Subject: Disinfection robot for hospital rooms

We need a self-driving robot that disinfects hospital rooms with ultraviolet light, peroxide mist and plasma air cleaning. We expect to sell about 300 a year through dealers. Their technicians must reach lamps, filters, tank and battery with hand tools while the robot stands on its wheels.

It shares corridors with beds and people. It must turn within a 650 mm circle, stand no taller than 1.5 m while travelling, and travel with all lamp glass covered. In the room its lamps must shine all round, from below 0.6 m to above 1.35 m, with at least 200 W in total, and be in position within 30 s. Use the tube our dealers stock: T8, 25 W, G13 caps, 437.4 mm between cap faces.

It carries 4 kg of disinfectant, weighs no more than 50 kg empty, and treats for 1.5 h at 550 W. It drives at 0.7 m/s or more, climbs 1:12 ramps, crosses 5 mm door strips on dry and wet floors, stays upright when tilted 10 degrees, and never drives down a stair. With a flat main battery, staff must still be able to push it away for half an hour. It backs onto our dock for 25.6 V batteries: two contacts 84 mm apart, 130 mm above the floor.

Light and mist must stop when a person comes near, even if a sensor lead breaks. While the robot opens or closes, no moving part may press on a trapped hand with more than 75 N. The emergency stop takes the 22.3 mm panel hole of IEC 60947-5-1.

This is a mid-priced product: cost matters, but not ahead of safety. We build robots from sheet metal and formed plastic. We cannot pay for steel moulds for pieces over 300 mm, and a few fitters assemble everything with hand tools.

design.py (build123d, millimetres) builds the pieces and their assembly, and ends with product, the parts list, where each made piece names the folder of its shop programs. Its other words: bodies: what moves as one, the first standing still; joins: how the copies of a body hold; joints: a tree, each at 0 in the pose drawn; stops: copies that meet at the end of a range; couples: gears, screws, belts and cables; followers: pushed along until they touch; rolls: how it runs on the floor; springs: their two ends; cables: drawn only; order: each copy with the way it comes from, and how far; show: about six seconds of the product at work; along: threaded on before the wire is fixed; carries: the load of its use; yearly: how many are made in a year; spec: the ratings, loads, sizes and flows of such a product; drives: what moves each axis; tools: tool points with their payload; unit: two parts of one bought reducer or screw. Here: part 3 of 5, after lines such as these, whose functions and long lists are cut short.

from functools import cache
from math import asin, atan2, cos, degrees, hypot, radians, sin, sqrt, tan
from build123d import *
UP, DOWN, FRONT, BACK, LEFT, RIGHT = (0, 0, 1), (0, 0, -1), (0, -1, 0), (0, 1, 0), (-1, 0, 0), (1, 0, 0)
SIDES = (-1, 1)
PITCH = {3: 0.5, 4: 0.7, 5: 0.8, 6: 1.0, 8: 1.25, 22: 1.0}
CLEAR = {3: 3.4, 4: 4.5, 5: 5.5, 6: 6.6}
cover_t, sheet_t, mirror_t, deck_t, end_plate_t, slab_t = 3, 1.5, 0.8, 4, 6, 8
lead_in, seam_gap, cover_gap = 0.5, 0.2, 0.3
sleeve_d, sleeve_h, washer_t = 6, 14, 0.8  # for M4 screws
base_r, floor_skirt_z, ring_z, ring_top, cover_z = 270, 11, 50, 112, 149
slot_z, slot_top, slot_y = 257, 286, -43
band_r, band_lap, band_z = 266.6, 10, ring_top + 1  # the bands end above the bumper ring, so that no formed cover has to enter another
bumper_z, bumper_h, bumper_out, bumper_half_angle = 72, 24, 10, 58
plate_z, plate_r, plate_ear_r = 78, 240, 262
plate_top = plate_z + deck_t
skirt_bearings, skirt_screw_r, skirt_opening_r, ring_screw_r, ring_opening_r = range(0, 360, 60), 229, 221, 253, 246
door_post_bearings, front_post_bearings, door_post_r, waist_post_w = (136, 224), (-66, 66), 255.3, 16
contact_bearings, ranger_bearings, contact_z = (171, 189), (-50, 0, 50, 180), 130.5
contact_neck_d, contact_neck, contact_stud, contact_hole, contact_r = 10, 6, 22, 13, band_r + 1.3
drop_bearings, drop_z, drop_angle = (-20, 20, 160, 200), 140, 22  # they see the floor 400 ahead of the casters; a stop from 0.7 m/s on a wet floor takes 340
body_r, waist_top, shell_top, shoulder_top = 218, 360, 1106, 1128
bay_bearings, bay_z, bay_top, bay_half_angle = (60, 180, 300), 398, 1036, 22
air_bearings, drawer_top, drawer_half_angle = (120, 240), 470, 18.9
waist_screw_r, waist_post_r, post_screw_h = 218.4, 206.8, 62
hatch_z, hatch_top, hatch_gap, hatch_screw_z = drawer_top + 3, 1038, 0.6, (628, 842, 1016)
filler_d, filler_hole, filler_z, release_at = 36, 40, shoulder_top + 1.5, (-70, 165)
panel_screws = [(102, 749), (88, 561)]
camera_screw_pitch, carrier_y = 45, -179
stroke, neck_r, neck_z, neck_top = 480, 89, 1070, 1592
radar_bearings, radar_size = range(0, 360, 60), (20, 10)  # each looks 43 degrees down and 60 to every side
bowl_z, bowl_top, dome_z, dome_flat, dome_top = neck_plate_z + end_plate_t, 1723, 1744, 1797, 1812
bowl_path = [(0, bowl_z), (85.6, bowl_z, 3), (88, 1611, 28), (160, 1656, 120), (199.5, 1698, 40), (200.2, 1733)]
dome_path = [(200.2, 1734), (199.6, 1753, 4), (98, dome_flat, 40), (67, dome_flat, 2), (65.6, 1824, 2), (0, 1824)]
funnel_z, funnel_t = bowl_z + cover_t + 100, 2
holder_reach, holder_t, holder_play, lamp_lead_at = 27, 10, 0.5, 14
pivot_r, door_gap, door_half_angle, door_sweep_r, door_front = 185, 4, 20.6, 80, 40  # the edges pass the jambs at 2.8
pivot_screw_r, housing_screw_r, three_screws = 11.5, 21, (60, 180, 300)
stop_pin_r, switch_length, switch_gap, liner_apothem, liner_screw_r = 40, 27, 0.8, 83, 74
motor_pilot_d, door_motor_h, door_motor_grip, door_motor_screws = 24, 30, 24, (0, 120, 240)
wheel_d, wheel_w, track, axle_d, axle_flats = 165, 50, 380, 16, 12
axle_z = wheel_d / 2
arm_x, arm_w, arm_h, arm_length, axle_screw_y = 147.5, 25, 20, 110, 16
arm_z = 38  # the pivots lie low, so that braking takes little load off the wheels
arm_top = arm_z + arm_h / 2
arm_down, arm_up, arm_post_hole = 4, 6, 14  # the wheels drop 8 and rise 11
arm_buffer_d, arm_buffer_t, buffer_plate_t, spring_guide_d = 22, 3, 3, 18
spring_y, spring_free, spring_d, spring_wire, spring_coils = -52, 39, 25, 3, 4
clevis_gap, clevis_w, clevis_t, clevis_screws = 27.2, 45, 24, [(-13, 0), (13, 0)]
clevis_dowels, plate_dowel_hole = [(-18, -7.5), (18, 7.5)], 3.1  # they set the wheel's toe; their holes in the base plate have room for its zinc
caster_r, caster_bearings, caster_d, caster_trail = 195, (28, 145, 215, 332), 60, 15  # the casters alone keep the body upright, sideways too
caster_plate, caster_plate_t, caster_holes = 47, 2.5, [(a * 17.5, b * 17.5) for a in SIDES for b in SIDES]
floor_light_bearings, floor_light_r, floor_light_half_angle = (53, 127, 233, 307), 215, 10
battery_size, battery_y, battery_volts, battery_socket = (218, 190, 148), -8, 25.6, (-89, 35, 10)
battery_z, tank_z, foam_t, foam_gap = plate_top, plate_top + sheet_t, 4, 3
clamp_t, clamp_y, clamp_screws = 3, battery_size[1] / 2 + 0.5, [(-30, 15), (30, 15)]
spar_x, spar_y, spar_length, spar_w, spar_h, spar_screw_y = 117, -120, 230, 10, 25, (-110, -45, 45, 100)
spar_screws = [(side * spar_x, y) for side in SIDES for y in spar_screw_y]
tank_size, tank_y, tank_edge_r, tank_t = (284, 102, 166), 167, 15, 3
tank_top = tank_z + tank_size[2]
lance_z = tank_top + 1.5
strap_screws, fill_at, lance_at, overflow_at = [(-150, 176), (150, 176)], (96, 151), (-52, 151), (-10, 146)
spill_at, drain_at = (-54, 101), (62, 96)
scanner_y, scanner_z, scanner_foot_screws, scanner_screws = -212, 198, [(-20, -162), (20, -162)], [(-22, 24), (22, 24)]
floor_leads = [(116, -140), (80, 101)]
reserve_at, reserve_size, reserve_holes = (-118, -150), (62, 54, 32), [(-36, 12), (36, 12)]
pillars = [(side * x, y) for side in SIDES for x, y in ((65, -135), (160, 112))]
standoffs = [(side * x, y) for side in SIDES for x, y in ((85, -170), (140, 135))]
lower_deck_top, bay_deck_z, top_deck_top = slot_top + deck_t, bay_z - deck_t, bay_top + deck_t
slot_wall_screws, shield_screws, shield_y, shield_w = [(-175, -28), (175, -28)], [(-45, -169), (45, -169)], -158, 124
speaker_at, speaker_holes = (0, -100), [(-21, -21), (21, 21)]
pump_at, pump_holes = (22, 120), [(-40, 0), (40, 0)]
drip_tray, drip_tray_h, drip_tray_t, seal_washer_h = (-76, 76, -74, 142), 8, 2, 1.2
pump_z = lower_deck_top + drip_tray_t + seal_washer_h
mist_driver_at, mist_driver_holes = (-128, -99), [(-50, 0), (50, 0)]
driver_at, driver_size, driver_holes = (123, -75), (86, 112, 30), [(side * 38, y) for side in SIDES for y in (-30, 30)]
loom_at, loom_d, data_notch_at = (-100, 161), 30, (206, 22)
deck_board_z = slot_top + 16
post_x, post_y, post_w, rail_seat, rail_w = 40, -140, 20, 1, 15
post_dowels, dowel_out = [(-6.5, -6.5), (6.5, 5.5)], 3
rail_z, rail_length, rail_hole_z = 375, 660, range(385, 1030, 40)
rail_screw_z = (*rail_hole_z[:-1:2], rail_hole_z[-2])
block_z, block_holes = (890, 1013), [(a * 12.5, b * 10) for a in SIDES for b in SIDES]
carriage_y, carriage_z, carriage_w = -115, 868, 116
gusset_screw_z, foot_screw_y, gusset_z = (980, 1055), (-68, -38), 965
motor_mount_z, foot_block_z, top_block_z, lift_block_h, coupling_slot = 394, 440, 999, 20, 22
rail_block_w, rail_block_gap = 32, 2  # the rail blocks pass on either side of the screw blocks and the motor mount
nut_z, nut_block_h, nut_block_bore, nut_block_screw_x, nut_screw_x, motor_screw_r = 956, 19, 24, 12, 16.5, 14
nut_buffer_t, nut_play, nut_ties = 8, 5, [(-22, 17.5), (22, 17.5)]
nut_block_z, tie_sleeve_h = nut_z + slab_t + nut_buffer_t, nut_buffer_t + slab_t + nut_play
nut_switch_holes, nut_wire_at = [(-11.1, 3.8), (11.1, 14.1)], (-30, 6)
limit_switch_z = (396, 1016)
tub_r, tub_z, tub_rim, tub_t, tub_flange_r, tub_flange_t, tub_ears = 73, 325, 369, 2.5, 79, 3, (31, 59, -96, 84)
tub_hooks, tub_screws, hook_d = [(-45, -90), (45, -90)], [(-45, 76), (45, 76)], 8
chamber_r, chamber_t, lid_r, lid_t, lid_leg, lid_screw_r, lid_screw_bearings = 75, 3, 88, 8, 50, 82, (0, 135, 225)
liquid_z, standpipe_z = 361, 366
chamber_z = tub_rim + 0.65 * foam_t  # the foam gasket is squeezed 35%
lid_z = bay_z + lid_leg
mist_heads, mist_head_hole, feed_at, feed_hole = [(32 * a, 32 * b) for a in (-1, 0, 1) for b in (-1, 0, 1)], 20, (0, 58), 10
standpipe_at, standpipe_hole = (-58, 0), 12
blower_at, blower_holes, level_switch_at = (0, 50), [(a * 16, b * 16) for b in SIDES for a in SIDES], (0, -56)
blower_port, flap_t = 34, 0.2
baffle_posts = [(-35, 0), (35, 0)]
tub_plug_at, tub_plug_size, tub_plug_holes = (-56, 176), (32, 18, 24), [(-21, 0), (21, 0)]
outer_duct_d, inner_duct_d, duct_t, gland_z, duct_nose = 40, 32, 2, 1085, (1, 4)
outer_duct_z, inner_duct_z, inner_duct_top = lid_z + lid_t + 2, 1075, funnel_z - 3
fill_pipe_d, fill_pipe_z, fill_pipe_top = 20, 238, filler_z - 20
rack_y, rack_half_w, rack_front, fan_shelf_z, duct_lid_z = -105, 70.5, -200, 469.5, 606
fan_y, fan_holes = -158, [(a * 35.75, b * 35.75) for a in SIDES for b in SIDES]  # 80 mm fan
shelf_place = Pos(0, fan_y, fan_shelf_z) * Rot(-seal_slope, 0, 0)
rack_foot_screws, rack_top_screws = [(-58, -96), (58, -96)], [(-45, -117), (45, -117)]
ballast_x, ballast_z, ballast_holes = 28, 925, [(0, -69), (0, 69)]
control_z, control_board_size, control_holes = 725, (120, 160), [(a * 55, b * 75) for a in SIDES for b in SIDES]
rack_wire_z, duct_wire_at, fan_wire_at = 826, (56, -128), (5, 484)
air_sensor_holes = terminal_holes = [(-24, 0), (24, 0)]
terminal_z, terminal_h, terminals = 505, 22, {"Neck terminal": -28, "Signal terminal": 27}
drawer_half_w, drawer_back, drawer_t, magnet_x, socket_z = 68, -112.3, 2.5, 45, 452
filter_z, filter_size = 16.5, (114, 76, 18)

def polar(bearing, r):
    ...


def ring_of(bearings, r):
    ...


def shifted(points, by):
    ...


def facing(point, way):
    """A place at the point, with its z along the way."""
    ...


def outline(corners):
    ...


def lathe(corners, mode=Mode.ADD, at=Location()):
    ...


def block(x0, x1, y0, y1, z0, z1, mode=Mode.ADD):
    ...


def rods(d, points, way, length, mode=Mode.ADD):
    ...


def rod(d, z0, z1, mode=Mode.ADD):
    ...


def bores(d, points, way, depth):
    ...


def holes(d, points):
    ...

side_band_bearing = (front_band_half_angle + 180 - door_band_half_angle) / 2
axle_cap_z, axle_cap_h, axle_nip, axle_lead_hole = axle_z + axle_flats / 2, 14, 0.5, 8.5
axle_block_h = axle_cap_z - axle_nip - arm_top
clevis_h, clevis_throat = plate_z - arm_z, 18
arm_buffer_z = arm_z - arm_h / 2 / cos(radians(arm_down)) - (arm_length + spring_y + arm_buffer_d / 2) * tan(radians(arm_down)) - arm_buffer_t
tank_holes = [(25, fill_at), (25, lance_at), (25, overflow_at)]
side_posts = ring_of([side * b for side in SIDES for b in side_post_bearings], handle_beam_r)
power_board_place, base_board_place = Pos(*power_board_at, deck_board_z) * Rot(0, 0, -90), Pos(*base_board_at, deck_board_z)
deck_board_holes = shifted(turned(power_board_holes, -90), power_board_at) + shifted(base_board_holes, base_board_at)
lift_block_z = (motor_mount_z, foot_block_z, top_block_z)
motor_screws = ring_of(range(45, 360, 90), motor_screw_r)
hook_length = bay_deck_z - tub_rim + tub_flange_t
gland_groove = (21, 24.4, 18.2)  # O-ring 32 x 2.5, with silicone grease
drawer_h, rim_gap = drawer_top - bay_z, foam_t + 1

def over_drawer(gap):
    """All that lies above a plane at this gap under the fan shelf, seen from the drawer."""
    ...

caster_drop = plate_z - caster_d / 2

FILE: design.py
def make_overflow_bend():
    span = hypot(overflow_at[0] - spill_at[0], overflow_at[1] - spill_at[1])
    with BuildPart() as bend:
        with BuildLine(Plane.XZ):
            FilletPolyline((0, -8), (0, 16), (span, 16), (span, -8), radius=12)
        with BuildSketch(Plane.XY.offset(-8)):
            Circle(8)
            Circle(6.5, mode=Mode.SUBTRACT)
        sweep()
        lathe([(7, -8), (9, -8), (10, -7), (10, 0), (13, 0), (13, 2), (7, 2)])
    return bend.part


def make_grommet(bore, hole, wall):
    r = hole / 2
    with BuildPart() as grommet:
        lathe([(bore / 2, -wall - 2), (r - 0.4, -wall - 2), (r + 0.7, -wall - 0.2), (r, -wall - 0.2), (r, 0), (r + 1.8, 0), (r + 1.8, 1.5), (bore / 2, 1.5)])
    return grommet.part


def make_cap_seal():
    (r0, z0, _), (r1, z1, _) = dome_path[3:5]
    low, high = (r0 + 0.05 + (r1 - r0) * z / (z1 - z0) for z in (4, 12))
    with BuildPart() as seal:
        lathe([(low, 0), (low + foam_t, 0), (high + foam_t, 8), (high, 8)])
    return seal.part


def make_filler_cap():
    with BuildPart() as cap:
        lathe([(12, -9), (14.5, -9), (15.4, -7), (15.4, 0), (21, 0), (21, 3), (19, 5), (0.75, 5), (0.75, 2), (12, 2)])
    return cap.part


def make_mist_head():  # a transducer in a 2.5 mm boot that the hole squeezes 16%, drawn as one solid
    with BuildPart() as head:
        r = mist_head_hole / 2
        lathe([(0, -12), (r - 1, -12), (r - 1, -6), (13, -6), (13, -tub_t), (r + 0.4, -tub_t), (r + 0.4, 0.2), (r + 1, 0.2), (r - 0.5, 5), (8, 5), (8, 3), (0, 3)])
    return head.part


elbow_drop = 8.5


def make_tub_elbow(hole, bore, outlet, height=1.5):
    r, low = hole / 2, -elbow_drop - 4
    with BuildPart() as elbow:
        lathe([(0, low), (r, low), (r, -5), (r + 1, -tub_t - 0.2), (r + 0.4, -tub_t - 0.2), (r + 0.4, 0), (r + 2, 0), (r + 2, 1.5), (0, 1.5)])
        rod(bore + 3, 0, height)
        rod(bore, low + 1, height, Mode.SUBTRACT)
        bores(bore - 0.5, [(0, 0, -elbow_drop)], outlet, hole)
    return elbow.part


def make_tray_drain():
    with BuildPart() as drain:
        lathe([(2.5, -16), (3.6, -16), (4.6, -drip_tray_t - 0.2), (4, -drip_tray_t - 0.2), (4, 0), (6.5, 0), (6, 0.8), (2.5, 0.8)])
    return drain.part


def make_level_switch():
    z = liquid_z - tub_z - tub_t
    with BuildPart() as switch:
        lathe([(0, -10), (4, -10), (4, 0), (7, 0), (7, 4), (3, 4), (3, z - 12), (9, z - 12), (9, z + 3), (3, z + 3), (3, z + 7), (0, z + 7)])
    return switch.part


def make_fan(size, height, screw_holes, d):
    with BuildPart() as fan:
        with BuildSketch():
            RectangleRounded(size, size, 3)
            Circle(size / 2 - 2, mode=Mode.SUBTRACT)
            Circle(size / 5)
            holes(d, screw_holes)
        extrude(amount=height)
        with Locations(*[Rot(0, 0, 360 * k / 7) * Pos(size / 3 - 0.5, 0, height / 2) * Rot(40, 0, 0) for k in range(7)]):
            Box(size / 3 - 2, 1, height / 2)
    return fan.part


def make_air_filter():
    with BuildPart() as pad:
        with BuildSketch():
            RectangleRounded(*filter_size[:2], 3)
        extrude(amount=filter_size[2])
    return pad.part


def make_plasma_cassette():  # its case stands on the drawer's ribs, round the filter
    with BuildPart() as cassette:
        with BuildSketch():
            RectangleRounded(128, 84, 3)
            with Locations((0, -6)), GridLocations(10, 0, 11, 1):
                Rectangle(7, 60, mode=Mode.SUBTRACT)
        extrude(amount=drawer_h)
        add(Pos(0, 0, -filter_z) * over_drawer(0.7 * foam_t), mode=Mode.SUBTRACT)  # it squeezes the drawer seal 30%
        fillet(cassette.faces().sort_by(Axis.Z)[-1].outer_wire().edges(), 1)
        with BuildSketch():
            RectangleRounded(*filter_size[:2], 3)
        extrude(amount=filter_size[2], mode=Mode.SUBTRACT)
        lathe([(0, 0), (6, 0), (6, 14), (5, 15), (0, 15)], at=facing((0, 42, socket_z - bay_z - filter_z), BACK))
    return cassette.part


def make_cassette_socket():
    with BuildPart() as socket:
        lathe([(0, -10), (9.3, -10), (10.4, -sheet_t - 0.1), (9.9, -sheet_t - 0.1), (9.9, 0), (12, 0), (12, 2), (9, 2), (7.2, 0), (7.2, -7), (0, -7)])
    return socket.part


def make_door_motor():
    r = motor_pilot_d / 2 - 0.015
    with BuildPart() as motor:
        with BuildSketch():
            RectangleRounded(48, 50, 6)
        extrude(amount=-door_motor_h)
        rods(28, [(10, 20, -door_motor_h / 2)], BACK, 68)
        lathe([(0, 0), (r, 0), (r, 3 - lead_in), (r - lead_in, 3), (0, 3)])
        rod(18.1, -26, 3, Mode.SUBTRACT)
        mouths = [(x, y, -door_motor_h) for x, y in ring_of(door_motor_screws, housing_screw_r)]
        bores(CLEAR[3], mouths, UP, door_motor_h)
        bores(6, mouths, UP, door_motor_h - door_motor_grip)
    return motor.part


def make_door_motor_output():
    with BuildPart() as sleeve:
        with BuildSketch(Plane.XY.offset(-1)):
            Circle(9)
            Circle(6.01, mode=Mode.SUBTRACT)
            with Locations((0, 6)):
                Rectangle(8, 2)
        extrude(amount=-25)
    return sleeve.part


def make_position_switch():
    with BuildPart() as switch:
        with BuildSketch():
            RectangleRounded(switch_length, 10, 1)
            Circle(CLEAR[3] / 2, mode=Mode.SUBTRACT)
        extrude(amount=6)
    return switch.part


def make_nut_switch():
    with BuildPart() as switch:
        block(-14, 14, -10.3, 0, 1, 17)
        rods(4, [(-6, -5, -nut_buffer_t)], UP, nut_buffer_t + 1)
        bores(3.2, [(x, 0, z) for x, z in nut_switch_holes], FRONT, 11)
    return switch.part


def make_lift_rail():
    """Size 15 miniature guide, lying on y = 0."""
    with BuildPart() as rail:
        block(-rail_w / 2, rail_w / 2, 0, 10, 0, rail_length)
        for side in SIDES:
            block(side * 6.3, side * 8, 6, 8, 0, rail_length, Mode.SUBTRACT)
        bores(3.5, [(0, 10, z - rail_z) for z in rail_hole_z], FRONT, 10)
        bores(6, [(0, 10, z - rail_z) for z in rail_hole_z], FRONT, 4.5)
    return rail.part


def make_rail_block():
    with BuildPart() as runner:
        block(-rail_block_w / 2, rail_block_w / 2, 4, 16, -21, 21)
        block(-7.55, 7.55, 0, 10.05, -21, 21, Mode.SUBTRACT)
        for side in SIDES:
            block(side * 6.35, side * 8, 6.05, 7.95, -21, 21)
        bores(3, [(x, 16, z) for x, z in block_holes], FRONT, 5)
    return runner.part


def make_lead_screw():
    """Tr12x3, standing on its lower shoulder. The lower bearing seat is 8 k5; the upper is 8 g6, and floats in its bearing."""
    top = top_block_z - foot_block_z - lift_block_h
    with BuildPart() as screw:
        lathe([(0, -44), (2.5, -44), (3, -43.5), (3, -31), (4, -31), (4, 0), (6, 0), (6, top - 1), (3.995, top - 1), (3.995, top + 8.5), (3.5, top + 9), (0, top + 9)])
    return screw.part


def make_lead_nut():
    with BuildPart() as nut:
        with BuildSketch():
            Circle(23)
            Rectangle(46, 36, mode=Mode.INTERSECT)
            holes(CLEAR[4], [(side * nut_screw_x, 0) for side in SIDES])
        extrude(amount=-8)
        rod(21.95, 0, 20)
        rod(12.1, -8, 20, Mode.SUBTRACT)
        bores(7.6, [(side * nut_screw_x, 0, -8) for side in SIDES], UP, 4.5)
    return nut.part


def make_lift_motor():
    with BuildPart() as motor:
        lathe([(0, -95), (15, -95), (15, -83), (17.5, -83), (17.5, -28), (18, -28), (18, 0), (10.98, 0), (10.98, 2), (4.03, 2), (4.03, -10), (0, -10)])
        bores(3, motor_screws, DOWN, 8)
    return motor.part


def make_coupling():
    with BuildPart() as coupling:
        lathe([(4, 0), (9.5, 0), (9.5, 25), (3, 25), (3, 12), (4, 12)])
        heads = [(6.5, -2.5, z) for z in (3.5, 21.5)]  # clamp screws
        bores(5, heads, FRONT, 8)
        rods(4.5, heads, FRONT, 2.5)
    return coupling.part


radar_wall = [Vector(r, z) for r, z, _ in bowl_path[3:5]]
radar_at = (radar_wall[0] + radar_wall[1]) / 2


def make_presence_radar():
    """Its adhesive pad lies on the bowl's cone, above all metal."""
    way, (height, depth) = (radar_wall[1] - radar_wall[0]).normalized(), radar_size
    inward, face = Vector(-way.Y, way.X), cover_t + 0.1
    corners = [Vector(radar_at.X) + way * (side * height / 2) + inward * d for side, d in ((-1, face), (1, face), (1, face + depth), (-1, face + depth))]
    with BuildPart() as radar:
        add(Pos(0, radar_at.X) * Rot(0, 0, -95) * Solid.revolve(Plane.XZ * outline(corners), 10, Axis.Z))
    return radar.part


# ---------------------------------------------------------------- Parts list
WHITE, GREY, BLACK = "#f1f2f6 paint", "#9a9eb6 paint", "#111216 plastic"
SHEET, BAR, STEEL, STAINLESS = "aluminium 5052-H32", "aluminium 6061-T6", "mild steel S235", "stainless steel 303"
made = {
    ("ABS", WHITE): ["Bumper ring", "Base cover", "Front cover", "Slot floor", "Base door", "Front waist", "Rear waist", "Slot cheek", "Body shell", "Service hatch",
                     "Shoulder", "Console", "Collar", "Head bowl", "Head dome", "Nozzle", "Head cap", "Door skin", "Filter drawer"],
    ("ABS", GREY): ["Grey panel", "Camera bezel"],
    ("ABS", "#150f48 plastic"): ["Floor skirt"],
    ("ABS", "light grey plastic"): ["Tub lid", "Drop baffle", "Hull key", "Jamb rib", "Hull tie", "Hatch pad", "Sensor pod", "Panel stop", "Cover ledge"],
    ("acrylic", BLACK): ["Sensor band", "Side band", "Door band"],
    ("acrylic", "#ffb0ac plastic"): ["Light band"],
    ("PVC", "grey plastic"): ["Mist funnel", "Mist chamber", "Duct socket", "Outer duct", "Duct gland", "Inner duct", "Duct flange", "Fill pipe", "Drip tray"],
    ("PET", "clear"): ["Blower flap"],
    ("acetal (POM)", "white plastic"): ["Nut guide"],
    ("PVC", "white plastic"): ["Filler neck"],
    ("PP", "white plastic"): ["Mist tub"],
    ("HDPE", "white plastic"): ["Tank"],
    ("felt", "light grey plastic"): ["Neck wiper"],
    ("foam", "black rubber"): ["Foam pad", "Drawer seal", "Tub gasket"],  # closed-cell EPDM
    ("rubber EPDM", "black rubber"): ["Arm buffer", "Lift buffer", "Nut buffer"],
    (STEEL, "zinc steel"): ["Base plate"],
    (STAINLESS, "stainless steel"): ["Arm pin", "Tub hook", "Lower pivot", "Upper pivot", "Bearing spacer"],
    ("brass C360", "nickel"): ["Charging contact"],
    (SHEET, WHITE): ["Neck shell", "Scanner shield"],
    (SHEET, "#30333a paint"): ["Slot wall"],
    (SHEET, "polished aluminium"): ["Neck reflector", "Door reflector"],
    (SHEET, "aluminium"): ["Lower deck", "Bay deck", "Top deck", "Bay liner", "Door plate", "Neck foot plate", "Neck top plate", "Carriage", "Neck gusset", "Panel carrier", "Panel bar", "Reflector tie",
                           "Buffer plate", "Battery clamp", "Tank tray", "Tank strap", "Scanner bracket", "Equipment rack", "Fan shelf", "Duct lid"],
    (BAR, "aluminium"): ["Handle", "Handle block", "Handle beam", "Bearing housing", "Wheel arm", "Axle block", "Axle cap", "Pivot block", "Spring post", "Pillar", "Deck standoff", "Side post",
                         "Lift post", "Screw block", "Motor mount", "Nut block", "Chassis spar", "Hatch post", "Waist post"],
    (BAR, "black anodised aluminium"): ["Slot spacer"],
    ("FR4", "green plastic"): ["Power board", "Base board", "Control board"],
}
pieces = {name: {"folder": name.lower().replace(" ", "_"), "material": material, "finish": finish} for (material, finish), names in made.items() for name in names}


def threads(d, points, way, length, male=False):
    return [{"male": male, "d": d, "pitch": PITCH[d], "from": list(Vector(p)), "to": list(Vector(p) + Vector(way) * length)} for p in points]

def buy(name, unit, grams, finish, material, tapped_holes=None):
    pieces[name] = {"bought": unit, "grams": grams, "finish": finish, "material": material} | ({"threads": tapped_holes} if tapped_holes else {})


HUB_MOTOR = "6.5 inch brushless hub motor 24 V 150 W with encoder, Hall sensors and power-off brake of 3.5 N m"
CASTER = "ball-bearing swivel castor 60 mm, 45 kg, with top plate"
DOOR_MOTOR = "self-locking worm gear motor 24 V 5 W with encoder, 24 mm pilot and 12 mm hollow D output"
LIFT_MOTOR = "planetary gear motor 24 V 30 W, 6:1, with encoder"
LEAD_SCREW = "lead screw Tr12x3 with machined ends and flanged polymer nut"
GUIDE = "miniature linear guide size 15, rail with two blocks"
STOP_BUTTON = "emergency stop button 22 mm, two break contacts, 24 V 3 A"
buy("Hub motor stator", HUB_MOTOR, 1500, "steel", "steel")
buy("Hub motor wheel", HUB_MOTOR, 1400, "#1c1c1e plastic", "aluminium")
buy("Caster stem", CASTER, 60, "zinc steel", "steel")
buy("Caster fork", CASTER, 90, "zinc steel", "steel")
buy("Caster wheel", CASTER, 60, "grey plastic", "PA6")
buy("Arm bush", "flanged polymer plain bearing 10 x 12 x 10", 1, "dark grey plastic", "PA6")
buy("Bumper strip", "four-wire contact safety edge 24 x 11, 550 long, self-adhesive", 110, "black rubber", "rubber EPDM")
buy("Floor light", "blue LED strip 24 V 1.5 W, self-adhesive", 5, "#4a2cff plastic", "PVC")
buy("Head light", "amber LED strip 24 V 8 W, self-adhesive", 30, "#ffb070 plastic", "PVC")
buy("Battery", "LiFePO4 battery 25.6 V 40 Ah with BMS protection, thermistor, on-off input and RS-485 charge gauge", 9000, "#24477e plastic", "ABS")
buy("Reserve battery", "LiFePO4 battery 25.6 V 0.5 Ah with BMS protection and thermistor", 170, "#24477e plastic", "ABS")
buy("Ring lug", "crimp ring lug M6 for 1.5 mm2", 1.5, "nickel", "brass")
buy("Wheel driver", "two-channel brushless servo driver 24 V 2 x 15 A with RS-485, brake output and direction inhibit inputs", 350, "#202124 paint", "aluminium")
buy("Computer", "fanless navigation computer 24 V 25 W with inertial sensor and WLAN", 700, "#202124 paint", "aluminium")
buy("Door ballast", "electronic ballast 24 V DC, 2 x 25 W, with enable input and lamp current monitor", 140, "light grey paint", "aluminium")
buy("Neck ballast", "electronic ballast 24 V DC, 3 x 25 W, with enable input and lamp current monitor", 180, "light grey paint", "aluminium")
buy("Mist driver", "nine-channel ultrasonic driver 24 V 150 W, potted", 200, "#202124 paint", "aluminium")
buy("Peroxide sensor", "hydrogen peroxide sensor module 5 V, I2C, with its inlet in the mounting face", 25, "dark grey plastic", "ABS")
buy("Dust sensor", "fine dust and humidity sensor module 5 V, I2C, with its ports in the mounting face", 30, "blue plastic", "ABS")
buy("Laser scanner", "laser scanner 60 x 60 x 86, 24 V 4 W", 250, BLACK, "aluminium", threads(3, [(x, 30, z) for x, z in scanner_screws], FRONT, 7))
buy("Drop sensor", "slanted infrared time-of-flight drop sensor 5 V with switching output, self-adhesive", 8, BLACK, "ABS")
buy("Range sensor", "infrared range and docking sensor 5 V, self-adhesive", 6, BLACK, "ABS")
buy("Presence radar", "sealed 24 GHz person detector 5 V with two contacts that open on alarm or fault, self-adhesive", 10, BLACK, "ABS")
buy("Depth camera", "USB depth camera 5 V 2 W", 75, BLACK, "aluminium", threads(4, [(side * camera_screw_pitch / 2, 0, 0) for side in SIDES], UP, 8))
buy("Stop switch", STOP_BUTTON, 45, "chrome", "zinc", threads(22, [(0, 0, 0)], DOWN, 16, male=True))
buy("Stop knob", STOP_BUTTON, 8, "#b01838 plastic", "PC")
buy("Power button", "lit latching push button 22 mm, 24 V", 30, "#c8f0dc paint", "stainless steel 304", threads(22, [(0, 0, 0)], DOWN, 14, male=True))
buy("Release button", "sealed momentary push button 22 mm, 24 V 3 A", 30, "stainless steel", "stainless steel 304", threads(22, [(0, 0, 0)], DOWN, 14, male=True))
buy("Neck connector", "keyed circular connector M22x1, 12 poles, 500 V, with plug", 30, BLACK, "PA6-GF30 V0", threads(22, [(0, 0, 0)], DOWN, 16, male=True))
buy("Neck terminal", "covered terminal block, 12 poles, 500 V, with cable clamp", 35, "light grey plastic", "PA6 V0")
buy("Signal connector", "keyed, screened circular connector M22x1, 8 poles, 30 V, with plug", 25, BLACK, "PA6-GF30 V0", threads(22, [(0, 0, 0)], DOWN, 16, male=True))
buy("Signal terminal", "covered terminal block, 8 poles, with screen and cable clamp", 18, "light grey plastic", "PA6 V0")
buy("Panel nut", "panel nut M22x1", 6, "nickel", "brass", threads(22, [(0, 0, 0)], UP, 4))
buy("Speaker", "loudspeaker 50 mm, 8 ohm 3 W", 40, BLACK, "steel")
buy("Pump", "reversible peristaltic pump 24 V 5 W", 130, "blue plastic", "PP")
buy("Suction lance", "push-in suction lance with return dip tube and two float switches", 25, "white plastic", "PP")
buy("Overflow bend", "push-in return bend, bore 13", 10, "white plastic", "PP")
buy("Tray drain", "push-in hose nipple, bore 5", 1, "white plastic", "silicone")
buy("Cap seal", "closed-cell EPDM foam tape 8 x 4, self-adhesive", 3, "black rubber", "foam")
buy("Bowl seal", "white EPDM lip seal profile 10 x 5, 1240 long, self-adhesive", 28, "white rubber", "rubber EPDM")
buy("Head sealant", "neutral-cure silicone adhesive sealant, 22 ml", 24, "white rubber", "silicone")
buy("Sealing washer", "EPDM sealing washer 4 x 8 x 1.5", 0.1, "black rubber", "rubber EPDM")
buy("Filler cap", "vented push-in cap 30", 7, "white plastic", "silicone")
buy("Mist head", "ultrasonic mist head 1.7 MHz 16 W in a push-in silicone seal", 8, "dark grey plastic", "silicone")
buy("Feed elbow", "push-in hose elbow 4 mm", 2, "white plastic", "silicone")
buy("Standpipe", "push-in overflow standpipe with hose elbow 6 mm", 5, "white plastic", "silicone")
buy("Spacer sleeve", f"spacer sleeve 4.3 x {sleeve_d} x {sleeve_h}", 1.4, "stainless steel", "stainless steel 304")
buy("Tie sleeve", f"spacer sleeve 4.3 x {sleeve_d} x {tie_sleeve_h}", 1.7, "stainless steel", "stainless steel 304")
buy("Level switch", "float level switch M8 with its seal, for a tank's floor", 8, "white plastic", "PP", threads(8, [(0, 0, 0)], DOWN, 10, male=True))
buy("Tub connector", "sealed keyed connector, 20 poles, with plug", 20, BLACK, "PBT-GF30 V0")
buy("Thumb screw", "flat knurled thumb screw DIN 653 M4x10", 6, "stainless steel", STAINLESS, threads(4, [(0, 0, 0)], DOWN, 10, male=True))
buy("Mist blower", "sealed high-pressure fan 40 x 28, 24 V 6 W", 50, BLACK, "PBT-GF30")
buy("Air fan", "fan 80 x 25, 24 V 4 W", 85, BLACK, "PBT-GF30")
buy("Air filter", "pleated filter 114 x 76 x 18", 21, "white plastic", "felt")
buy("Plasma cassette", "plasma air cleaning cassette 24 V 10 W with enclosed supply", 220, "dark grey plastic", "ABS V0")
buy("Cassette socket", "blind-mate socket, two poles, 24 V, snap-in, with sprung contacts that float 1.2", 5, BLACK, "PA6")
buy("UV tube", "germicidal UV-C lamp T8 25 W, G13", 75, "#eefaff plastic", "glass")
for name, kind in (("Lamp holder", "quarter-turn"), ("Neck lamp holder", "push-in")):
    buy(name, f"G13 {kind} lamp holder with spring clip contacts", 10, "white plastic", "PBT-GF30 V0", threads(3, [(0, holder_reach, holder_t / 2)], FRONT, 9))
buy("Door motor", DOOR_MOTOR, 230, "zinc steel", "zinc")
buy("Door motor output", DOOR_MOTOR, 20, "steel", "steel")
buy("Position switch", "inductive proximity switch 24 V, NPN open collector, range 2.5 mm, 27 x 10 x 6", 5, "orange plastic", "PBT-GF30")
buy("Nut switch", "sealed plunger microswitch with gold contacts", 8, BLACK, "PBT-GF30")
buy("Lift rail", GUIDE, 680, "stainless steel", "stainless steel 420")
buy("Rail block", GUIDE, 59, "stainless steel", "stainless steel 420", threads(3, [(x, 16, z) for x, z in block_holes], FRONT, 5))
buy("Lead screw", LEAD_SCREW, 380, "stainless steel", "stainless steel 304", threads(8, [(0, 0, -19)], DOWN, 12, male=True))
buy("Lead nut", LEAD_SCREW, 20, "#e3d9a0 plastic", "acetal (POM)")
buy("Lift motor", LIFT_MOTOR, 380, "zinc steel", "steel", threads(3, motor_screws, DOWN, 8))
buy("Lift motor shaft", LIFT_MOTOR, 12, "steel", "steel")
buy("Coupling", "flexible beam clamp coupling 8 to 6 mm", 15, "aluminium", "aluminium")
grommets = {"Pipe grommet": (fill_pipe_d - 1, 25, tank_t), "Loom grommet": (loom_d, loom_d + 4, deck_t), "Floor grommet": (8, 11, deck_t), "Duct grommet": (9, 12, sheet_t), "Lead grommet": (3.5, 6, mirror_t),
            "Filler grommet": (filler_d - 0.6, filler_hole, cover_t), "Overflow grommet": (16.5, 20, deck_t), "Head grommet": (5, 12, cover_t)}
for name, (bore, hole, wall) in grommets.items():
    buy(name, f"rubber grommet, bore {bore}, for a hole of {hole} in a wall of {wall}", hole / 10, "black rubber", "rubber EPDM")
buy("Contact grommet", f"flame-retardant silicone grommet, bore {contact_neck_d}, for a hole of {contact_hole} in a wall of {cover_t}", 0.7, "black rubber", "silicone")
hex_spacers = {"Short spacer": (25, 6), "Baffle spacer": (25, lid_t), "Lid spacer": (lid_leg, 6), "Shoulder spacer": (shoulder_top - cover_t - top_deck_top, 6), "Head spacer": (funnel_z - bowl_z - cover_t, 10)}
for name, (length, stud) in hex_spacers.items():
    buy(name, f"hexagon standoff M4x{length}, male and female", round(0.42 * length), "stainless steel", STAINLESS, threads(4, [(0, 0, 0)], DOWN, stud, male=True) + threads(4, [(0, 0, length)], DOWN, 10))
standard = {"Fan nut": "ISO10511 M4", "Lock nut": "ISO7040 M6", "Screw lock nut": "ISO7040 M8", "Switch nut": "ISO4035 M8", "Flap nut": "DIN466 M3", "Washer": "ISO7089 M4", "E-clip": "DIN6799 8",
            "Post dowel": "ISO2338 3x10", "Pivot dowel": "ISO2338 3x10", "Reflector pin": "ISO2338 5x10", "Clinch nut M3": "CLINCH M3", "Clinch nut M4": "CLINCH M4", "Board standoff": "STANDOFF M3x8", "Tall standoff": "STANDOFF M3x16",
            "Door bearing outer ring": "BEARING 6001", "Door bearing inner ring": "BEARING 6001", "Screw bearing outer ring": "BEARING 608", "Screw bearing inner ring": "BEARING 608",
            "Tapping screw": "TAPPING 2.9x9.5", "Fan stud": "STUD M4x35", "Contact washer": "ISO7089 M6", "Contact nut": "ISO4035 M6", "Wave washer": "DIN137 M6", "Duct seal": "ORING 32x2.5", "Drawer magnet": "MAGNET 10x3"}
pieces |= {name: {"bought": code} for name, code in standard.items()}
for name in ("Flap nut", "Switch nut", "Fan nut", "Washer"):  # A2, where peroxide reaches them
    pieces[name]["finish"] = "stainless steel"
for name in ("Contact washer", "Contact nut"):  # they carry the charging current
    pieces[name]["finish"] = "brass"
pieces["Wheel spring"] = {"folder": "wheel_spring", "material": "spring steel", "finish": "blackened steel"}
screw_standards = {"Cap": "ISO4762", "Button": "ISO7380", "Countersunk": "ISO10642"}

# ---------------------------------------------------------------- Assembly: where each copy goes, step by step
# Screws without a lock nut take medium thread locker; those in the tub lid take PTFE sealant.
places, bodies, joins, order, joints, stops, springs, drives = {}, {"frame": []}, [], [], [], [], [], []


def heading(place, way=UP):
    return tuple(round(v, 5) + 0.0 for v in (place * Pos(way)).position - place.position)


def spot(place, *point):
    return [round(v, 3) for v in (place * Pos(*point)).position]


def level(points, z, way=UP):
    return [Pos(x, y, z) * Rot(0 if way == UP else 180, 0, 0) for x, y in points]


def fit(steps, piece, spots, way=None, travel=60, body="frame", to=None, by=None, together=False):
    """Adds copies and their steps. They come from way, or along their own z; together: in one step with the copies before."""
    names, batches = [], {}
    for place in spots if isinstance(spots, list) else [spots]:
        places.setdefault(piece, []).append(place)
        names.append(f"{piece}-{len(places[piece])}")
        batches.setdefault(way or heading(place), []).append(names[-1])
    if together:
        steps[-1]["put"] += names
    else:
        steps += [{"put": batch, "from": list(side), "travel": travel} if steps else {"put": batch} for side, batch in batches.items()]
    bodies.setdefault(body, []).extend(names)
    joins.extend([name, to, by] for name in names if to)
    return names if isinstance(spots, list) else names[0]


def screw(steps, head, size, spots, body="frame", finish="stainless steel"):
    piece = f"{head} screw {size}"
    pieces[piece] = {"bought": f"{screw_standards[head]} {size}", "finish": finish}
    return fit(steps, piece, spots, travel=int(size.split("x")[1]) + 4, body=body)


def mount(steps, group, group_steps, way=UP, travel=100):
    steps += [{"group": group, "steps": group_steps}, {"put": [f"@{group}"], "from": list(way), "travel": travel}]


def joint(name, kind, on, at, axis, **more):
    joints.append({"name": name, "type": kind, "on": on, "moves": name, "at": list(at), "axis": list(axis), **more})


def fit_bearing(steps, kind, place, way, housing, body):
    fit(steps, f"{kind} bearing outer ring", place, way, 20, to=housing, by="press")
    return fit(steps, f"{kind} bearing inner ring", place, body=body, together=True)


def fit_wheel(side, name):
    """With its buffer plate and pin out, the arm comes down with its hub motor."""
    wheel, suspension, steps = f"{name} wheel", f"{name} suspension", []
    pivot, hub = Pos(side * arm_x, -arm_length, arm_z), Pos(side * track / 2, 0, axle_z) * Rot(90, side * 90, 0)
    arm = fit(steps, "Wheel arm", pivot, body=suspension)
    fit(steps, "Arm bush", [pivot * facing((s * arm_w / 2, 0, 0), (s, 0, 0)) for s in SIDES], body=suspension, to=arm, by="press")
    clevis = fit(clevis_steps := [], "Pivot block", pivot * Rot(90, 0, 0), UP)
    fit(clevis_steps, "Pivot dowel", [pivot * p for p in level(clevis_dowels, clevis_h + dowel_out, DOWN)], UP, to=clevis, by="press")
    mount(steps, f"{name} pivot block", clevis_steps, travel=60)
    pin = pivot * facing((-side * clevis_w / 2, 0, 0), (-side, 0, 0))
    fit(steps, "Arm pin", pin)
    clip = pin * Pos(0, 0, -clevis_w - 1.22)
    fit(steps, "E-clip", clip, heading(clip, LEFT), 30)
    fit(steps, "Axle block", Pos(side * arm_x, 0, arm_top + axle_block_h), body=suspension)
    stator = fit(steps, "Hub motor stator", hub, (side, 0, 0), body=suspension)
    rotor = fit(steps, "Hub motor wheel", hub, body=wheel, together=True)
    fit(steps, "Axle cap", Pos(side * arm_x, 0, axle_cap_z), body=suspension)
    screw(steps, "Cap", "M6x70", level([(side * arm_x, s * axle_screw_y) for s in SIDES], arm_z - arm_h / 2, DOWN), suspension)
    mount(order, f"{name} wheel module", steps, DOWN, 200)
    screw(order, "Cap", "M6x16", [pivot * p for p in level(clevis_screws, clevis_h + deck_t)])
    joint(suspension, "hinge", "frame", pivot.position, RIGHT, range=[-arm_down, arm_up])  # the wheel drops only where the floor falls away
    joint(wheel, "hinge", suspension, hub.position, RIGHT)
    drives.append({"joint": wheel, "by": [stator, rotor], "rated": 5, "peak": 12, "speed": 487, "brake": True})
    return suspension, arm


def fit_suspension():
    """Each drive wheel trails on an arm of its own, with its own spring and stops, and follows the floor by itself."""
    seats = [(arm_x, spring_y), (-arm_x, spring_y)]
    posts = fit(order, "Spring post", level(seats, arm_buffer_z), DOWN)
    screw(order, "Button", "M5x16", level(seats, plate_top))
    coils = fit(order, "Wheel spring", level(seats, arm_top), DOWN, 70)
    modules = [fit_wheel(1, "left"), fit_wheel(-1, "right")]
    buffers = fit(order, "Arm buffer", level(seats, arm_buffer_z), DOWN)
    plates = fit(order, "Buffer plate", level(seats, arm_buffer_z, DOWN))
    joins.extend([buffer, plate, "glue"] for buffer, plate in zip(buffers, plates))
    screw(order, "Button", "M5x16", level(seats, arm_buffer_z - buffer_plate_t, DOWN))
    for (suspension, arm), at, post, coil, buffer in zip(modules, seats, posts, coils, buffers):
        stops.extend([{"joint": suspension, "at": -arm_down, "between": [arm, buffer]}, {"joint": suspension, "at": arm_up, "between": [arm, post]}])
        springs.append({"copy": coil, "from": [suspension, [*at, arm_top]], "to": ["frame", [*at, plate_z]]})


def fit_caster(k, bearing):
    stem = Pos(*polar(bearing, caster_r), plate_z)
    top, hub = stem * Rot(0, 0, bearing), stem * Pos(0, caster_trail, -caster_drop) * Rot(0, 90, 0)
    fit(order, "Caster stem", top, DOWN, 30)
    fit(order, "Caster fork", stem, body=f"caster {k}", together=True)
    fit(order, "Caster wheel", hub, body=f"caster wheel {k}", together=True)
    for at in level(caster_holes, -caster_plate_t, DOWN):  # the fork is swung aside for the driver
        screw(order, "Button", "M4x6", top * at)
        order[-1]["path"] = [[0, 0, -7], [20 if (top * at).position.X > stem.position.X else -20, 0, 0], [0, 0, -60]]
    joint(f"caster {k}", "hinge", "frame", spot(stem, 0, 0, -9), UP)
    joint(f"caster wheel {k}", "hinge", f"caster {k}", hub.position, RIGHT)


def fit_band(steps, piece, at_rear):
    band = fit(steps, piece, Pos(0, 0, band_z))
    for sensor, bearings, z in (("Range sensor", ranger_bearings, contact_z), ("Drop sensor", drop_bearings, drop_z)):
        fit(steps, sensor, [Rot(0, 0, b) * Pos(0, cover_t - band_r, z) for b in bearings if (b > 90) == at_rear], to=band, by="glue")
    return band


def fit_battery_clamp(name, side):
    at = Pos(0, battery_y + side * clamp_y, battery_z) * Rot(0, 0, 90 - side * 90)
    clamp = fit(steps := [], "Battery clamp", at)
    fit(steps, "Foam pad", at * facing((0, -16, battery_size[2] + foam_gap), DOWN), to=clamp, by="glue")
    mount(order, f"{name} battery clamp", steps, travel=200)
    screw(order, "Button", "M4x8", [at * p for p in level(clamp_screws, clamp_t)])


def fit_chassis():
    plate = fit(order, "Base plate", Pos(0, 0, plate_z))
    fit(order, "Pillar", level(pillars, plate_top))
    screw(order, "Cap", "M6x16", level(pillars, plate_z, DOWN))
    fit(order, "Chassis spar", [Pos(side * spar_x, spar_y, plate_top + spar_h / 2) * Rot(-90, 0, 0) for side in SIDES], UP)
    screw(order, "Button", "M5x12", level(spar_screws, plate_z, DOWN))
    fit(order, "Waist post", [Rot(0, 0, b) * Pos(0, -door_post_r, plate_top) for b in door_post_bearings + front_post_bearings])
    screw(order, "Button", "M5x16", level(ring_of(door_post_bearings + front_post_bearings, door_post_r), plate_z, DOWN))
    fit_suspension()
    fit(order, "Floor grommet", level(floor_leads, plate_top), to=plate, by="snap")
    fit(order, "Floor light", [Pos(0, 0, plate_z) * Rot(0, 0, b) for b in floor_light_bearings], DOWN, 20, to=plate, by="glue")
    fit(order, "Short spacer", level(ring_of(skirt_bearings, ring_screw_r), plate_z, DOWN), travel=20)
    ring = fit(order, "Bumper ring", Pos(0, 0, ring_z), DOWN, 130)
    screw(order, "Button", "M4x10", level(ring_of(skirt_bearings, ring_screw_r), ring_z, DOWN))
    fit(order, "Floor skirt", Pos(0, 0, floor_skirt_z), DOWN, 100)
    screw(order, "Button", "M4x8", level(ring_of(skirt_bearings, skirt_screw_r), plate_z - cover_t, DOWN))
    for k, bearing in enumerate(caster_bearings, 1):
        fit_caster(k, bearing)
    for bearing, way in ((0, FRONT), (180, BACK)):
        fit(order, "Bumper strip", Pos(0, 0, bumper_z) * Rot(0, 0, bearing), way, to=ring, by="glue")
    fit(order, "Scanner bracket", Pos(0, scanner_y + 30, plate_top))
    screw(order, "Button", "M4x8", level(scanner_foot_screws, plate_top + 3))
    fit(order, "Laser scanner", Pos(0, scanner_y, scanner_z), FRONT)
    screw(order, "Cap", "M3x8", [facing((x, scanner_y + 33, scanner_z + z), BACK) for x, z in scanner_screws])
    fit(order, "Reserve battery", Pos(*reserve_at, plate_top))
    screw(order, "Button", "M4x6", level(shifted(reserve_holes, reserve_at), plate_top + 2))
    fit_battery_clamp("front", -1)
    fit(order, "Battery", Pos(0, battery_y, battery_z), BACK)
    order[-1]["path"] = [[0, 120, 0], [0, 0, 32], [0, 280, 0]]
    fit_battery_clamp("rear", 1)
    fit(order, "Overflow grommet", Pos(*spill_at, plate_top), to=plate, by="snap")
    fit(order, "Floor grommet", Pos(*drain_at, plate_top), to=plate, by="snap")
    fit(order, "Tank tray", Pos(0, tank_y, plate_top))
    tank = fit(order, "Tank", Pos(0, tank_y, tank_z), travel=200)
    strap = fit(steps := [], "Tank strap", Pos(0, strap_screws[0][1], tank_z))
    fit(steps, "Foam pad", level([(side * 70, strap_screws[0][1]) for side in SIDES], tank_top + foam_gap, DOWN), travel=180, to=strap, by="glue")
    mount(order, "tank strap", steps, travel=200)
    screw(order, "Button", "M4x8", level(strap_screws, tank_z + sheet_t))
    seals = fit(order, "Pipe grommet", level([at for _, at in tank_holes], tank_top), to=tank, by="snap")
    fit(order, "Suction lance", Pos(*lance_at, lance_z), travel=180, to=seals[1], by="press")
    fit(order, "Overflow bend", Plane((*overflow_at, lance_z), Vector(spill_at) - Vector(overflow_at), UP).location, to=seals[2], by="press")
    cover = fit(steps := [], "Base cover", Pos(0, 0, cover_z))
    fit(steps, "Side band", [Rot(0, 0, side * side_band_bearing) * Pos(0, 0, band_z) for side in SIDES], DOWN, to=cover, by="glue")
    ledge = fit(steps, "Cover ledge", Pos(0, 0, slot_z - 2 * cover_t - 0.1), DOWN, 150, to=cover, by="glue")
    fit(steps, "Slot floor", Pos(0, 0, slot_z - cover_t), to=ledge, by="glue")
    mount(order, "base cover", steps, travel=220)
    fit(order, "Slot spacer", level(pillars, slot_z))


def fit_lower_deck():
    deck = fit(steps := [], "Lower deck", Pos(0, 0, slot_top))
    fit(steps, "Tall standoff", level(deck_board_holes, slot_top), to=deck, by="press")
    posts = [(side * post_x, post_y) for side in SIDES]
    for at, name in zip(posts, ("right", "left")):
        post, dowels = fit(post_steps := [], "Lift post", Pos(*at, lower_deck_top)), shifted(post_dowels, at)
        fit(post_steps, "Post dowel", level(dowels, lower_deck_top - dowel_out), DOWN, to=post, by="press")
        fit(post_steps, "Post dowel", level(dowels, bay_top + dowel_out, DOWN), UP, to=post, by="press")
        mount(steps, f"{name} lift post", post_steps)
    screw(steps, "Cap", "M6x16", level(posts, slot_top, DOWN))
    fit(steps, "Deck standoff", level(standoffs, lower_deck_top))
    fit(steps, "Waist post", [unit * Pos(0, -waist_post_r, lower_deck_top) for unit in air_units])
    screw(steps, "Button", "M5x16", level(standoffs + ring_of(air_bearings, waist_post_r), slot_top, DOWN))
    wall = fit(steps, "Slot wall", Pos(0, 0, slot_top), DOWN)
    fit(steps, "Scanner shield", Pos(0, 0, slot_top), DOWN)
    screw(steps, "Button", "M4x6", level(slot_wall_screws + shield_screws, slot_top - sheet_t, DOWN))
    cheeks = [Pos(side * 195, slot_y + cover_t / 2, slot_z + 0.5) * Rot(90, 90 - side * 90, 0) * Pos(0, 0, -cover_t / 2) for side in SIDES]
    fit(steps, "Slot cheek", cheeks, DOWN, to=wall, by="glue")
    mount(order, "lower deck", steps)
    screw(order, "Cap", "M6x50", level(pillars, lower_deck_top))
    fit(order, "Speaker", Pos(*speaker_at, lower_deck_top))
    fit(order, "Wheel driver", Pos(*driver_at, lower_deck_top))
    screw(order, "Button", "M3x6", level(shifted(speaker_holes, speaker_at) + shifted(driver_holes, driver_at), lower_deck_top + 2))
    fit(order, "Mist driver", Pos(*mist_driver_at, lower_deck_top))
    screw(order, "Button", "M4x6", level(shifted(mist_driver_holes, mist_driver_at), lower_deck_top + 2))
    fit(order, "Power board", power_board_place)
    fit(order, "Base board", base_board_place)
    screw(order, "Button", "M3x6", level(deck_board_holes, deck_board_z + 1.6))
    tray = fit(steps := [], "Drip tray", Pos(0, 0, lower_deck_top))
    fit(steps, "Tray drain", Pos(*drain_at, lower_deck_top + drip_tray_t), to=tray, by="snap")
    mount(order, "drip tray", steps)
    fit(order, "Sealing washer", level(shifted(pump_holes, pump_at), lower_deck_top + drip_tray_t))


def fit_lift_drive():
    face, axis = post_y + post_w / 2 - rail_seat, Pos(0, post_y)
    for side in SIDES:
        fit(order, "Lift rail", Pos(side * post_x, face, rail_z), BACK)
        fit(order, "Rail block", [Pos(side * post_x, face, z) for z in block_z], body="neck", together=True)
        screw(order, "Cap", "M3x10", [facing((side * post_x, face + 5.5, z), BACK) for z in rail_screw_z])
    switches = [Plane((-post_x - post_w / 2, post_y - rail_seat, z), BACK, LEFT).location for z in limit_switch_z]
    fit(order, "Position switch", switches)
    screw(order, "Cap", "M3x12", [at * Pos(0, 0, 6) for at in switches])
    lead_screw = fit(steps := [], "Lead screw", axis * Pos(0, 0, foot_block_z + lift_block_h), body="lift screw")
    nut = fit(steps, "Lead nut", axis * Pos(0, 0, nut_z), body="lift", together=True)
    fit(steps, "Nut guide", axis * Pos(0, 0, nut_z), travel=80, body="lift")
    fit(steps, "Nut buffer", axis * Pos(0, 0, nut_z + slab_t), body="lift", to=nut, by="press")
    screw(steps, "Cap", "M4x10", level([(side * nut_screw_x, post_y) for side in SIDES], nut_z - 3.5, DOWN), "lift")
    rider = axis * Pos(0, 0, nut_block_z)
    fit(block_steps := [], "Nut block", rider, body="neck")
    fit(block_steps, "Nut switch", rider * Pos(0, -18), FRONT, body="neck")
    screw(block_steps, "Button", "M3x16", [rider * facing((x, -28.3, z), FRONT) for x, z in nut_switch_holes], "neck")
    mount(steps, "nut block", block_steps)
    ties = [rider * at for at in level(nut_ties, 0, DOWN)]
    fit(steps, "Tie sleeve", ties, body="neck")
    fit(steps, "Washer", [at * Pos(0, 0, tie_sleeve_h) for at in ties], body="neck")
    screw(steps, "Cap", "M4x30", [at * Pos(0, 0, tie_sleeve_h + washer_t) for at in ties], "neck")
    foot = fit(foot_steps := [], "Screw block", axis * Pos(0, 0, foot_block_z))
    rings = [fit_bearing(foot_steps, "Screw", axis * Pos(0, 0, foot_block_z), DOWN, foot, "lift screw")]
    fit(foot_steps, "Bearing spacer", axis * Pos(0, 0, foot_block_z + 7), body="lift screw")
    rings.append(fit_bearing(foot_steps, "Screw", axis * Pos(0, 0, foot_block_z + lift_block_h - 7), UP, foot, "lift screw"))
    fit(foot_steps, "Lift buffer", axis * Pos(0, 0, foot_block_z + lift_block_h), to=foot, by="glue")
    mount(steps, "foot bearing", foot_steps, DOWN)
    fit(steps, "Screw lock nut", facing((0, post_y, foot_block_z), DOWN), body="lift screw")
    top = fit(top_steps := [], "Screw block", axis * Pos(0, 0, top_block_z))
    fit_bearing(top_steps, "Screw", axis * Pos(0, 0, top_block_z), DOWN, top, "lift screw")
    fit(top_steps, "Lift buffer", axis * Pos(0, 0, top_block_z - 8), DOWN, to=top, by="glue")
    mount(steps, "top bearing", top_steps)
    joins.extend([ring, lead_screw, "press"] for ring in rings)  # light k5 fits, drawn at their nominal size
    coupling = fit(steps, "Coupling", axis * Pos(0, 0, motor_mount_z + 9), DOWN, body="lift screw", to=lead_screw, by="clamp")
    fit(motor_steps := [], "Motor mount", axis * Pos(0, 0, motor_mount_z))
    motor = fit(motor_steps, "Lift motor", axis * Pos(0, 0, motor_mount_z), DOWN)
    shaft = fit(motor_steps, "Lift motor shaft", axis * Pos(0, 0, motor_mount_z - 10), body="lift screw", to=coupling, by="clamp", together=True)
    screw(motor_steps, "Cap", "M3x12", level(shifted(motor_screws, (0, post_y)), motor_mount_z + 6))
    mount(steps, "lift motor", motor_steps, DOWN)
    mount(order, "lift drive", steps, FRONT)
    screw(order, "Cap", "M5x25", [facing((side * post_x, post_y - 25, z + lift_block_h / 2), FRONT) for side in SIDES for z in lift_block_z])
    joint("lift", "slide", "frame", (0, post_y, nut_z), UP, range=[-stroke, 0])
    joint("neck", "slide", "frame", (post_x, face + 5, sum(block_z) / 2), UP, range=[-stroke, 0])
    joint("lift screw", "hinge", "frame", (0, post_y, foot_block_z + lift_block_h / 2), UP)
    stops.extend([{"joint": "lift", "at": -stroke, "between": ["Lead nut-1", "Lift buffer-1"]}, {"joint": "neck", "at": 0, "between": ["Nut block-1", "Lift buffer-2"]}])
    drives.append({"joint": "lift", "by": [motor, shaft], "rated": 150, "peak": 400, "speed": 25})


bays = [Rot(0, 0, bearing) * Pos(0, -pivot_r) for bearing in bay_bearings]
door_names = ["left door", "rear door", "right door"]
air_units = [Rot(0, 0, bearing) for bearing in air_bearings]


def fit_bay_deck():
    deck = fit(steps := [], "Bay deck", Pos(0, 0, bay_deck_z))
    fit(steps, "Loom grommet", Pos(*loom_at, bay_z), to=deck, by="snap")
    for bay, door in zip(bays, door_names):
        housing = fit(steps, "Bearing housing", bay * Pos(0, 0, bay_deck_z), DOWN)
        screw(steps, "Button", "M3x10", [bay * at for at in level(ring_of(three_screws, housing_screw_r), bay_z)])
        fit_bearing(steps, "Door", bay * Pos(0, 0, bay_z - 8), UP, housing, door)
        motor = fit(steps, "Door motor", bay * Pos(0, 0, bay_deck_z - 8), DOWN)
        output = fit(steps, "Door motor output", bay * Pos(0, 0, bay_deck_z - 8), body=door, together=True)
        screw(steps, "Cap", "M3x30", [bay * at for at in level(ring_of(door_motor_screws, housing_screw_r), bay_deck_z - 8 - door_motor_grip, DOWN)])  # from below: the motor drops off with its door shut
        drives.append({"joint": door, "by": [motor, output], "rated": 1.5, "peak": 3, "speed": 45})
    fit(steps, "Tub hook", level(tub_hooks, bay_deck_z - hook_length), DOWN)
    screw(steps, "Button", "M4x12", level(tub_hooks, bay_z))
    fit(steps, "Short spacer", level(tub_screws, bay_deck_z, DOWN))
    plug = facing((*tub_plug_at, bay_deck_z), DOWN)
    fit(steps, "Tub connector", plug)
    screw(steps, "Button", "M3x6", [plug * at for at in level(tub_plug_holes, 2)])
    fit(steps, "Side post", level(side_posts, bay_z))
    screw(steps, "Cap", "M6x16", level(side_posts, bay_deck_z, DOWN))
    mount(order, "bay deck", steps, travel=720)
    screw(order, "Countersunk", "M5x16", level(standoffs, bay_z))


def fit_mist_chamber():
    fit(order, "Lid spacer", [Rot(0, 0, b) * Pos(0, -lid_screw_r, bay_z) for b in lid_screw_bearings])
    lid = fit(steps := [], "Tub lid", Pos(0, 0, lid_z))
    fit(steps, "Mist blower", Pos(*blower_at, lid_z + lid_t))
    screw(steps, "Cap", "M3x35", level(shifted(blower_holes[2:], blower_at), lid_z + lid_t + 28))
    screw(steps, "Cap", "M3x40", level(shifted(blower_holes[:2], blower_at), lid_z + lid_t + 28))
    fit(steps, "Blower flap", Pos(*blower_at, lid_z - flap_t), DOWN, 15)
    fit(steps, "Flap nut", level(shifted(blower_holes[:2], blower_at), lid_z - flap_t, DOWN), travel=10)
    fit(steps, "Baffle spacer", level(baffle_posts, lid_z, DOWN))
    fit(steps, "Drop baffle", facing((0, 0, lid_z - 25), DOWN))
    fit(steps, "Thumb screw", level(baffle_posts, lid_z - 25 - cover_t, DOWN), travel=14)  # with the tub out, fingers reach baffle and flap from below
    chamber = fit(steps, "Mist chamber", Pos(0, 0, chamber_z), DOWN, to=lid, by="glue")
    fit(steps, "Tub gasket", Pos(0, 0, chamber_z - foam_t), DOWN, to=chamber, by="glue")
    socket = fit(steps, "Duct socket", Pos(0, 0, lid_z + lid_t), to=lid, by="glue")
    duct = fit(steps, "Outer duct", Pos(0, 0, outer_duct_z), to=socket, by="glue")
    gland = fit(steps, "Duct gland", Pos(0, 0, gland_z), to=duct, by="glue")
    fit(steps, "Duct seal", Pos(0, 0, gland_z + sum(gland_groove[:2]) / 2), to=gland, by="press")  # it lies in its groove, and the inner duct squeezes it 12%
    mount(order, "mist lid", steps)
    fit(order, "Washer", level(ring_of(lid_screw_bearings, lid_screw_r), lid_z + lid_t))
    screw(order, "Cap", "M4x16", level(ring_of(lid_screw_bearings, lid_screw_r), lid_z + lid_t + washer_t))


def fit_mist_tub():
    floor = tub_z + tub_t
    tub = fit(steps := [], "Mist tub", Pos(0, 0, tub_z))
    fit(steps, "Mist head", level(mist_heads, floor), DOWN, 15, to=tub, by="press")
    fit(steps, "Feed elbow", Pos(*feed_at, floor), to=tub, by="press")
    fit(steps, "Standpipe", Pos(*standpipe_at, floor), to=tub, by="press")
    fit(steps, "Level switch", Pos(*level_switch_at, floor))
    fit(steps, "Switch nut", level([level_switch_at], tub_z, DOWN))
    mount(order, "mist tub", steps, BACK)
    order[-1]["path"] = [[0, 17, 0], [0, 0, -15], [0, 340, 0]]
    fit(order, "Thumb screw", level(tub_screws, tub_rim - tub_flange_t, DOWN), travel=14)
    order[-1]["path"] = [[0, 0, -22], [0, 200, 0]]
    for piece, spots in (("Pump", [Pos(*pump_at, pump_z)]), ("Thumb screw", level(shifted(pump_holes, pump_at), pump_z + 2))):
        for at in spots:
            fit(order, piece, at)
            order[-1]["path"] = [[0, 0, 14], [(at.position.X - pump_at[0]) / 4, 0, 0], [0, 200, 0]]


def fit_carriage():
    back = carriage_y + slab_t
    fit(steps := [], "Carriage", Pos(0, back, carriage_z) * Rot(90, 0, 0), body="neck")
    fit(steps, "Neck gusset", [Pos(side * post_x - slab_t / 2, back, neck_z) * Plane.YZ.location for side in SIDES], BACK, body="neck")
    screw(steps, "Cap", "M4x16", [facing((side * post_x, carriage_y, z), FRONT) for side in SIDES for z in gusset_screw_z], "neck")
    mount(order, "carriage", steps, BACK, 40)
    screw(order, "Cap", "M3x12", [facing((side * post_x + x, back, z + v), BACK) for side in SIDES for z in block_z for x, v in block_holes], "neck")
    screw(order, "Button", "M5x16", [facing((side * nut_block_screw_x, back, nut_block_z + nut_block_h / 2), BACK) for side in SIDES], "neck")
    front = post_y - post_w / 2
    feet = [facing((side * post_x, front, z), FRONT) for side in SIDES for _, z in panel_screws]
    fit(order, "Short spacer", feet)
    fit(order, "Panel bar", [Pos(0, front - 25, z) * Rot(90, 0, 0) for _, z in panel_screws])
    screw(order, "Button", "M4x10", [at * Pos(0, 0, 25 + deck_t) for at in feet])


def on_rack(unit, x, z, out=0.0):
    return unit * Pos(x, rack_y - sheet_t - out, z) * Rot(90, 0, 0)

def fit_air_unit(unit, name, brain, ballasts):
    rack = fit(steps := [], "Equipment rack", unit * Pos(0, 0, bay_z))
    outward, slope = heading(unit, FRONT), unit * shelf_place
    shelf = fit(shelf_steps := [], "Fan shelf", slope * Pos(0, -fan_y), to=rack, by="weld")  # spot welds
    fit(shelf_steps, "Fan stud", [slope * at for at in level(fan_holes, 0)], heading(slope, DOWN), to=shelf, by="press")
    mount(steps, f"{name} fan shelf", shelf_steps, outward, 120)
    lid = fit(steps, "Duct lid", unit * Pos(0, 0, duct_lid_z), outward, 120, to=rack, by="weld")
    ballast_places, brain_place = [on_rack(unit, side * ballast_x, ballast_z) for side in SIDES], on_rack(unit, 0, control_z, 8 - sheet_t)
    nuts = [at * Pos(*p) for at in ballast_places for p in ballast_holes]
    fit(steps, "Clinch nut M3", [at * Pos(0, 0, -sheet_t) * Rot(180, 0, 0) for at in nuts], to=rack, by="press")
    fit(steps, "Clinch nut M4", [unit * at for at in level(rack_top_screws, bay_top - sheet_t, DOWN)], travel=20, to=rack, by="press")
    fit(steps, "Board standoff", [brain_place * at for at in level(control_holes, -8)], to=rack, by="press")
    posts = [on_rack(unit, 0, z) for z in hatch_screw_z]
    fit(steps, "Hatch post", posts)
    screw(steps, "Button", "M4x10", [at * Pos(0, 0, -sheet_t) * Rot(180, 0, 0) for at in posts])
    for ballast, at in zip(ballasts, ballast_places):
        fit(steps, ballast, at)
    fit(steps, brain, brain_place)
    screw(steps, "Button", "M3x6", [at * Pos(0, 0, 2) for at in nuts] + [brain_place * at for at in level(control_holes, 2 if brain == "Computer" else 1.6)])
    for piece, x in terminals.items() if "Neck ballast" in ballasts else ():
        terminal = on_rack(unit, x, terminal_z, -sheet_t) * Rot(180, 0, 90)
        fit(steps, "Clinch nut M3", [terminal * at for at in level(terminal_holes, -sheet_t, DOWN)], travel=8, to=rack, by="press")
        fit(steps, piece, terminal)
        screw(steps, "Button", "M3x6", [terminal * at for at in level(terminal_holes, 2)])
    for piece, spots in (("Air fan", [slope * Pos(0, 0, sheet_t)]), ("Fan nut", [slope * at for at in level(fan_holes, sheet_t + 25)])):  # they come off through the hatch
        fit(steps, piece, spots)
        steps[-1]["path"] = [list(Vector(heading(slope)) * 36), list(Vector(heading(slope, FRONT)) * 120)]
    fit(steps, "Drawer seal", slope * Pos(0, 0, -foam_t), DOWN, 90, to=shelf, by="glue")
    fit(steps, "Cassette socket", on_rack(unit, 0, socket_z), travel=120, to=rack, by="snap")
    fit(steps, "Duct grommet", unit * Pos(*duct_wire_at, duct_lid_z + sheet_t), travel=12, to=lid, by="snap")
    fit(steps, "Duct grommet", on_rack(unit, *fan_wire_at, -sheet_t) * Rot(180, 0, 0), travel=12, to=rack, by="snap")
    magnets = fit(steps, "Drawer magnet", [on_rack(unit, side * magnet_x, socket_z) for side in SIDES], travel=120, to=rack, by="glue")
    mount(order, f"{name} rack", steps, outward, 150)
    screw(order, "Button", "M4x6", [unit * at for at in level(rack_foot_screws, bay_z + sheet_t)])
    return magnets[0]
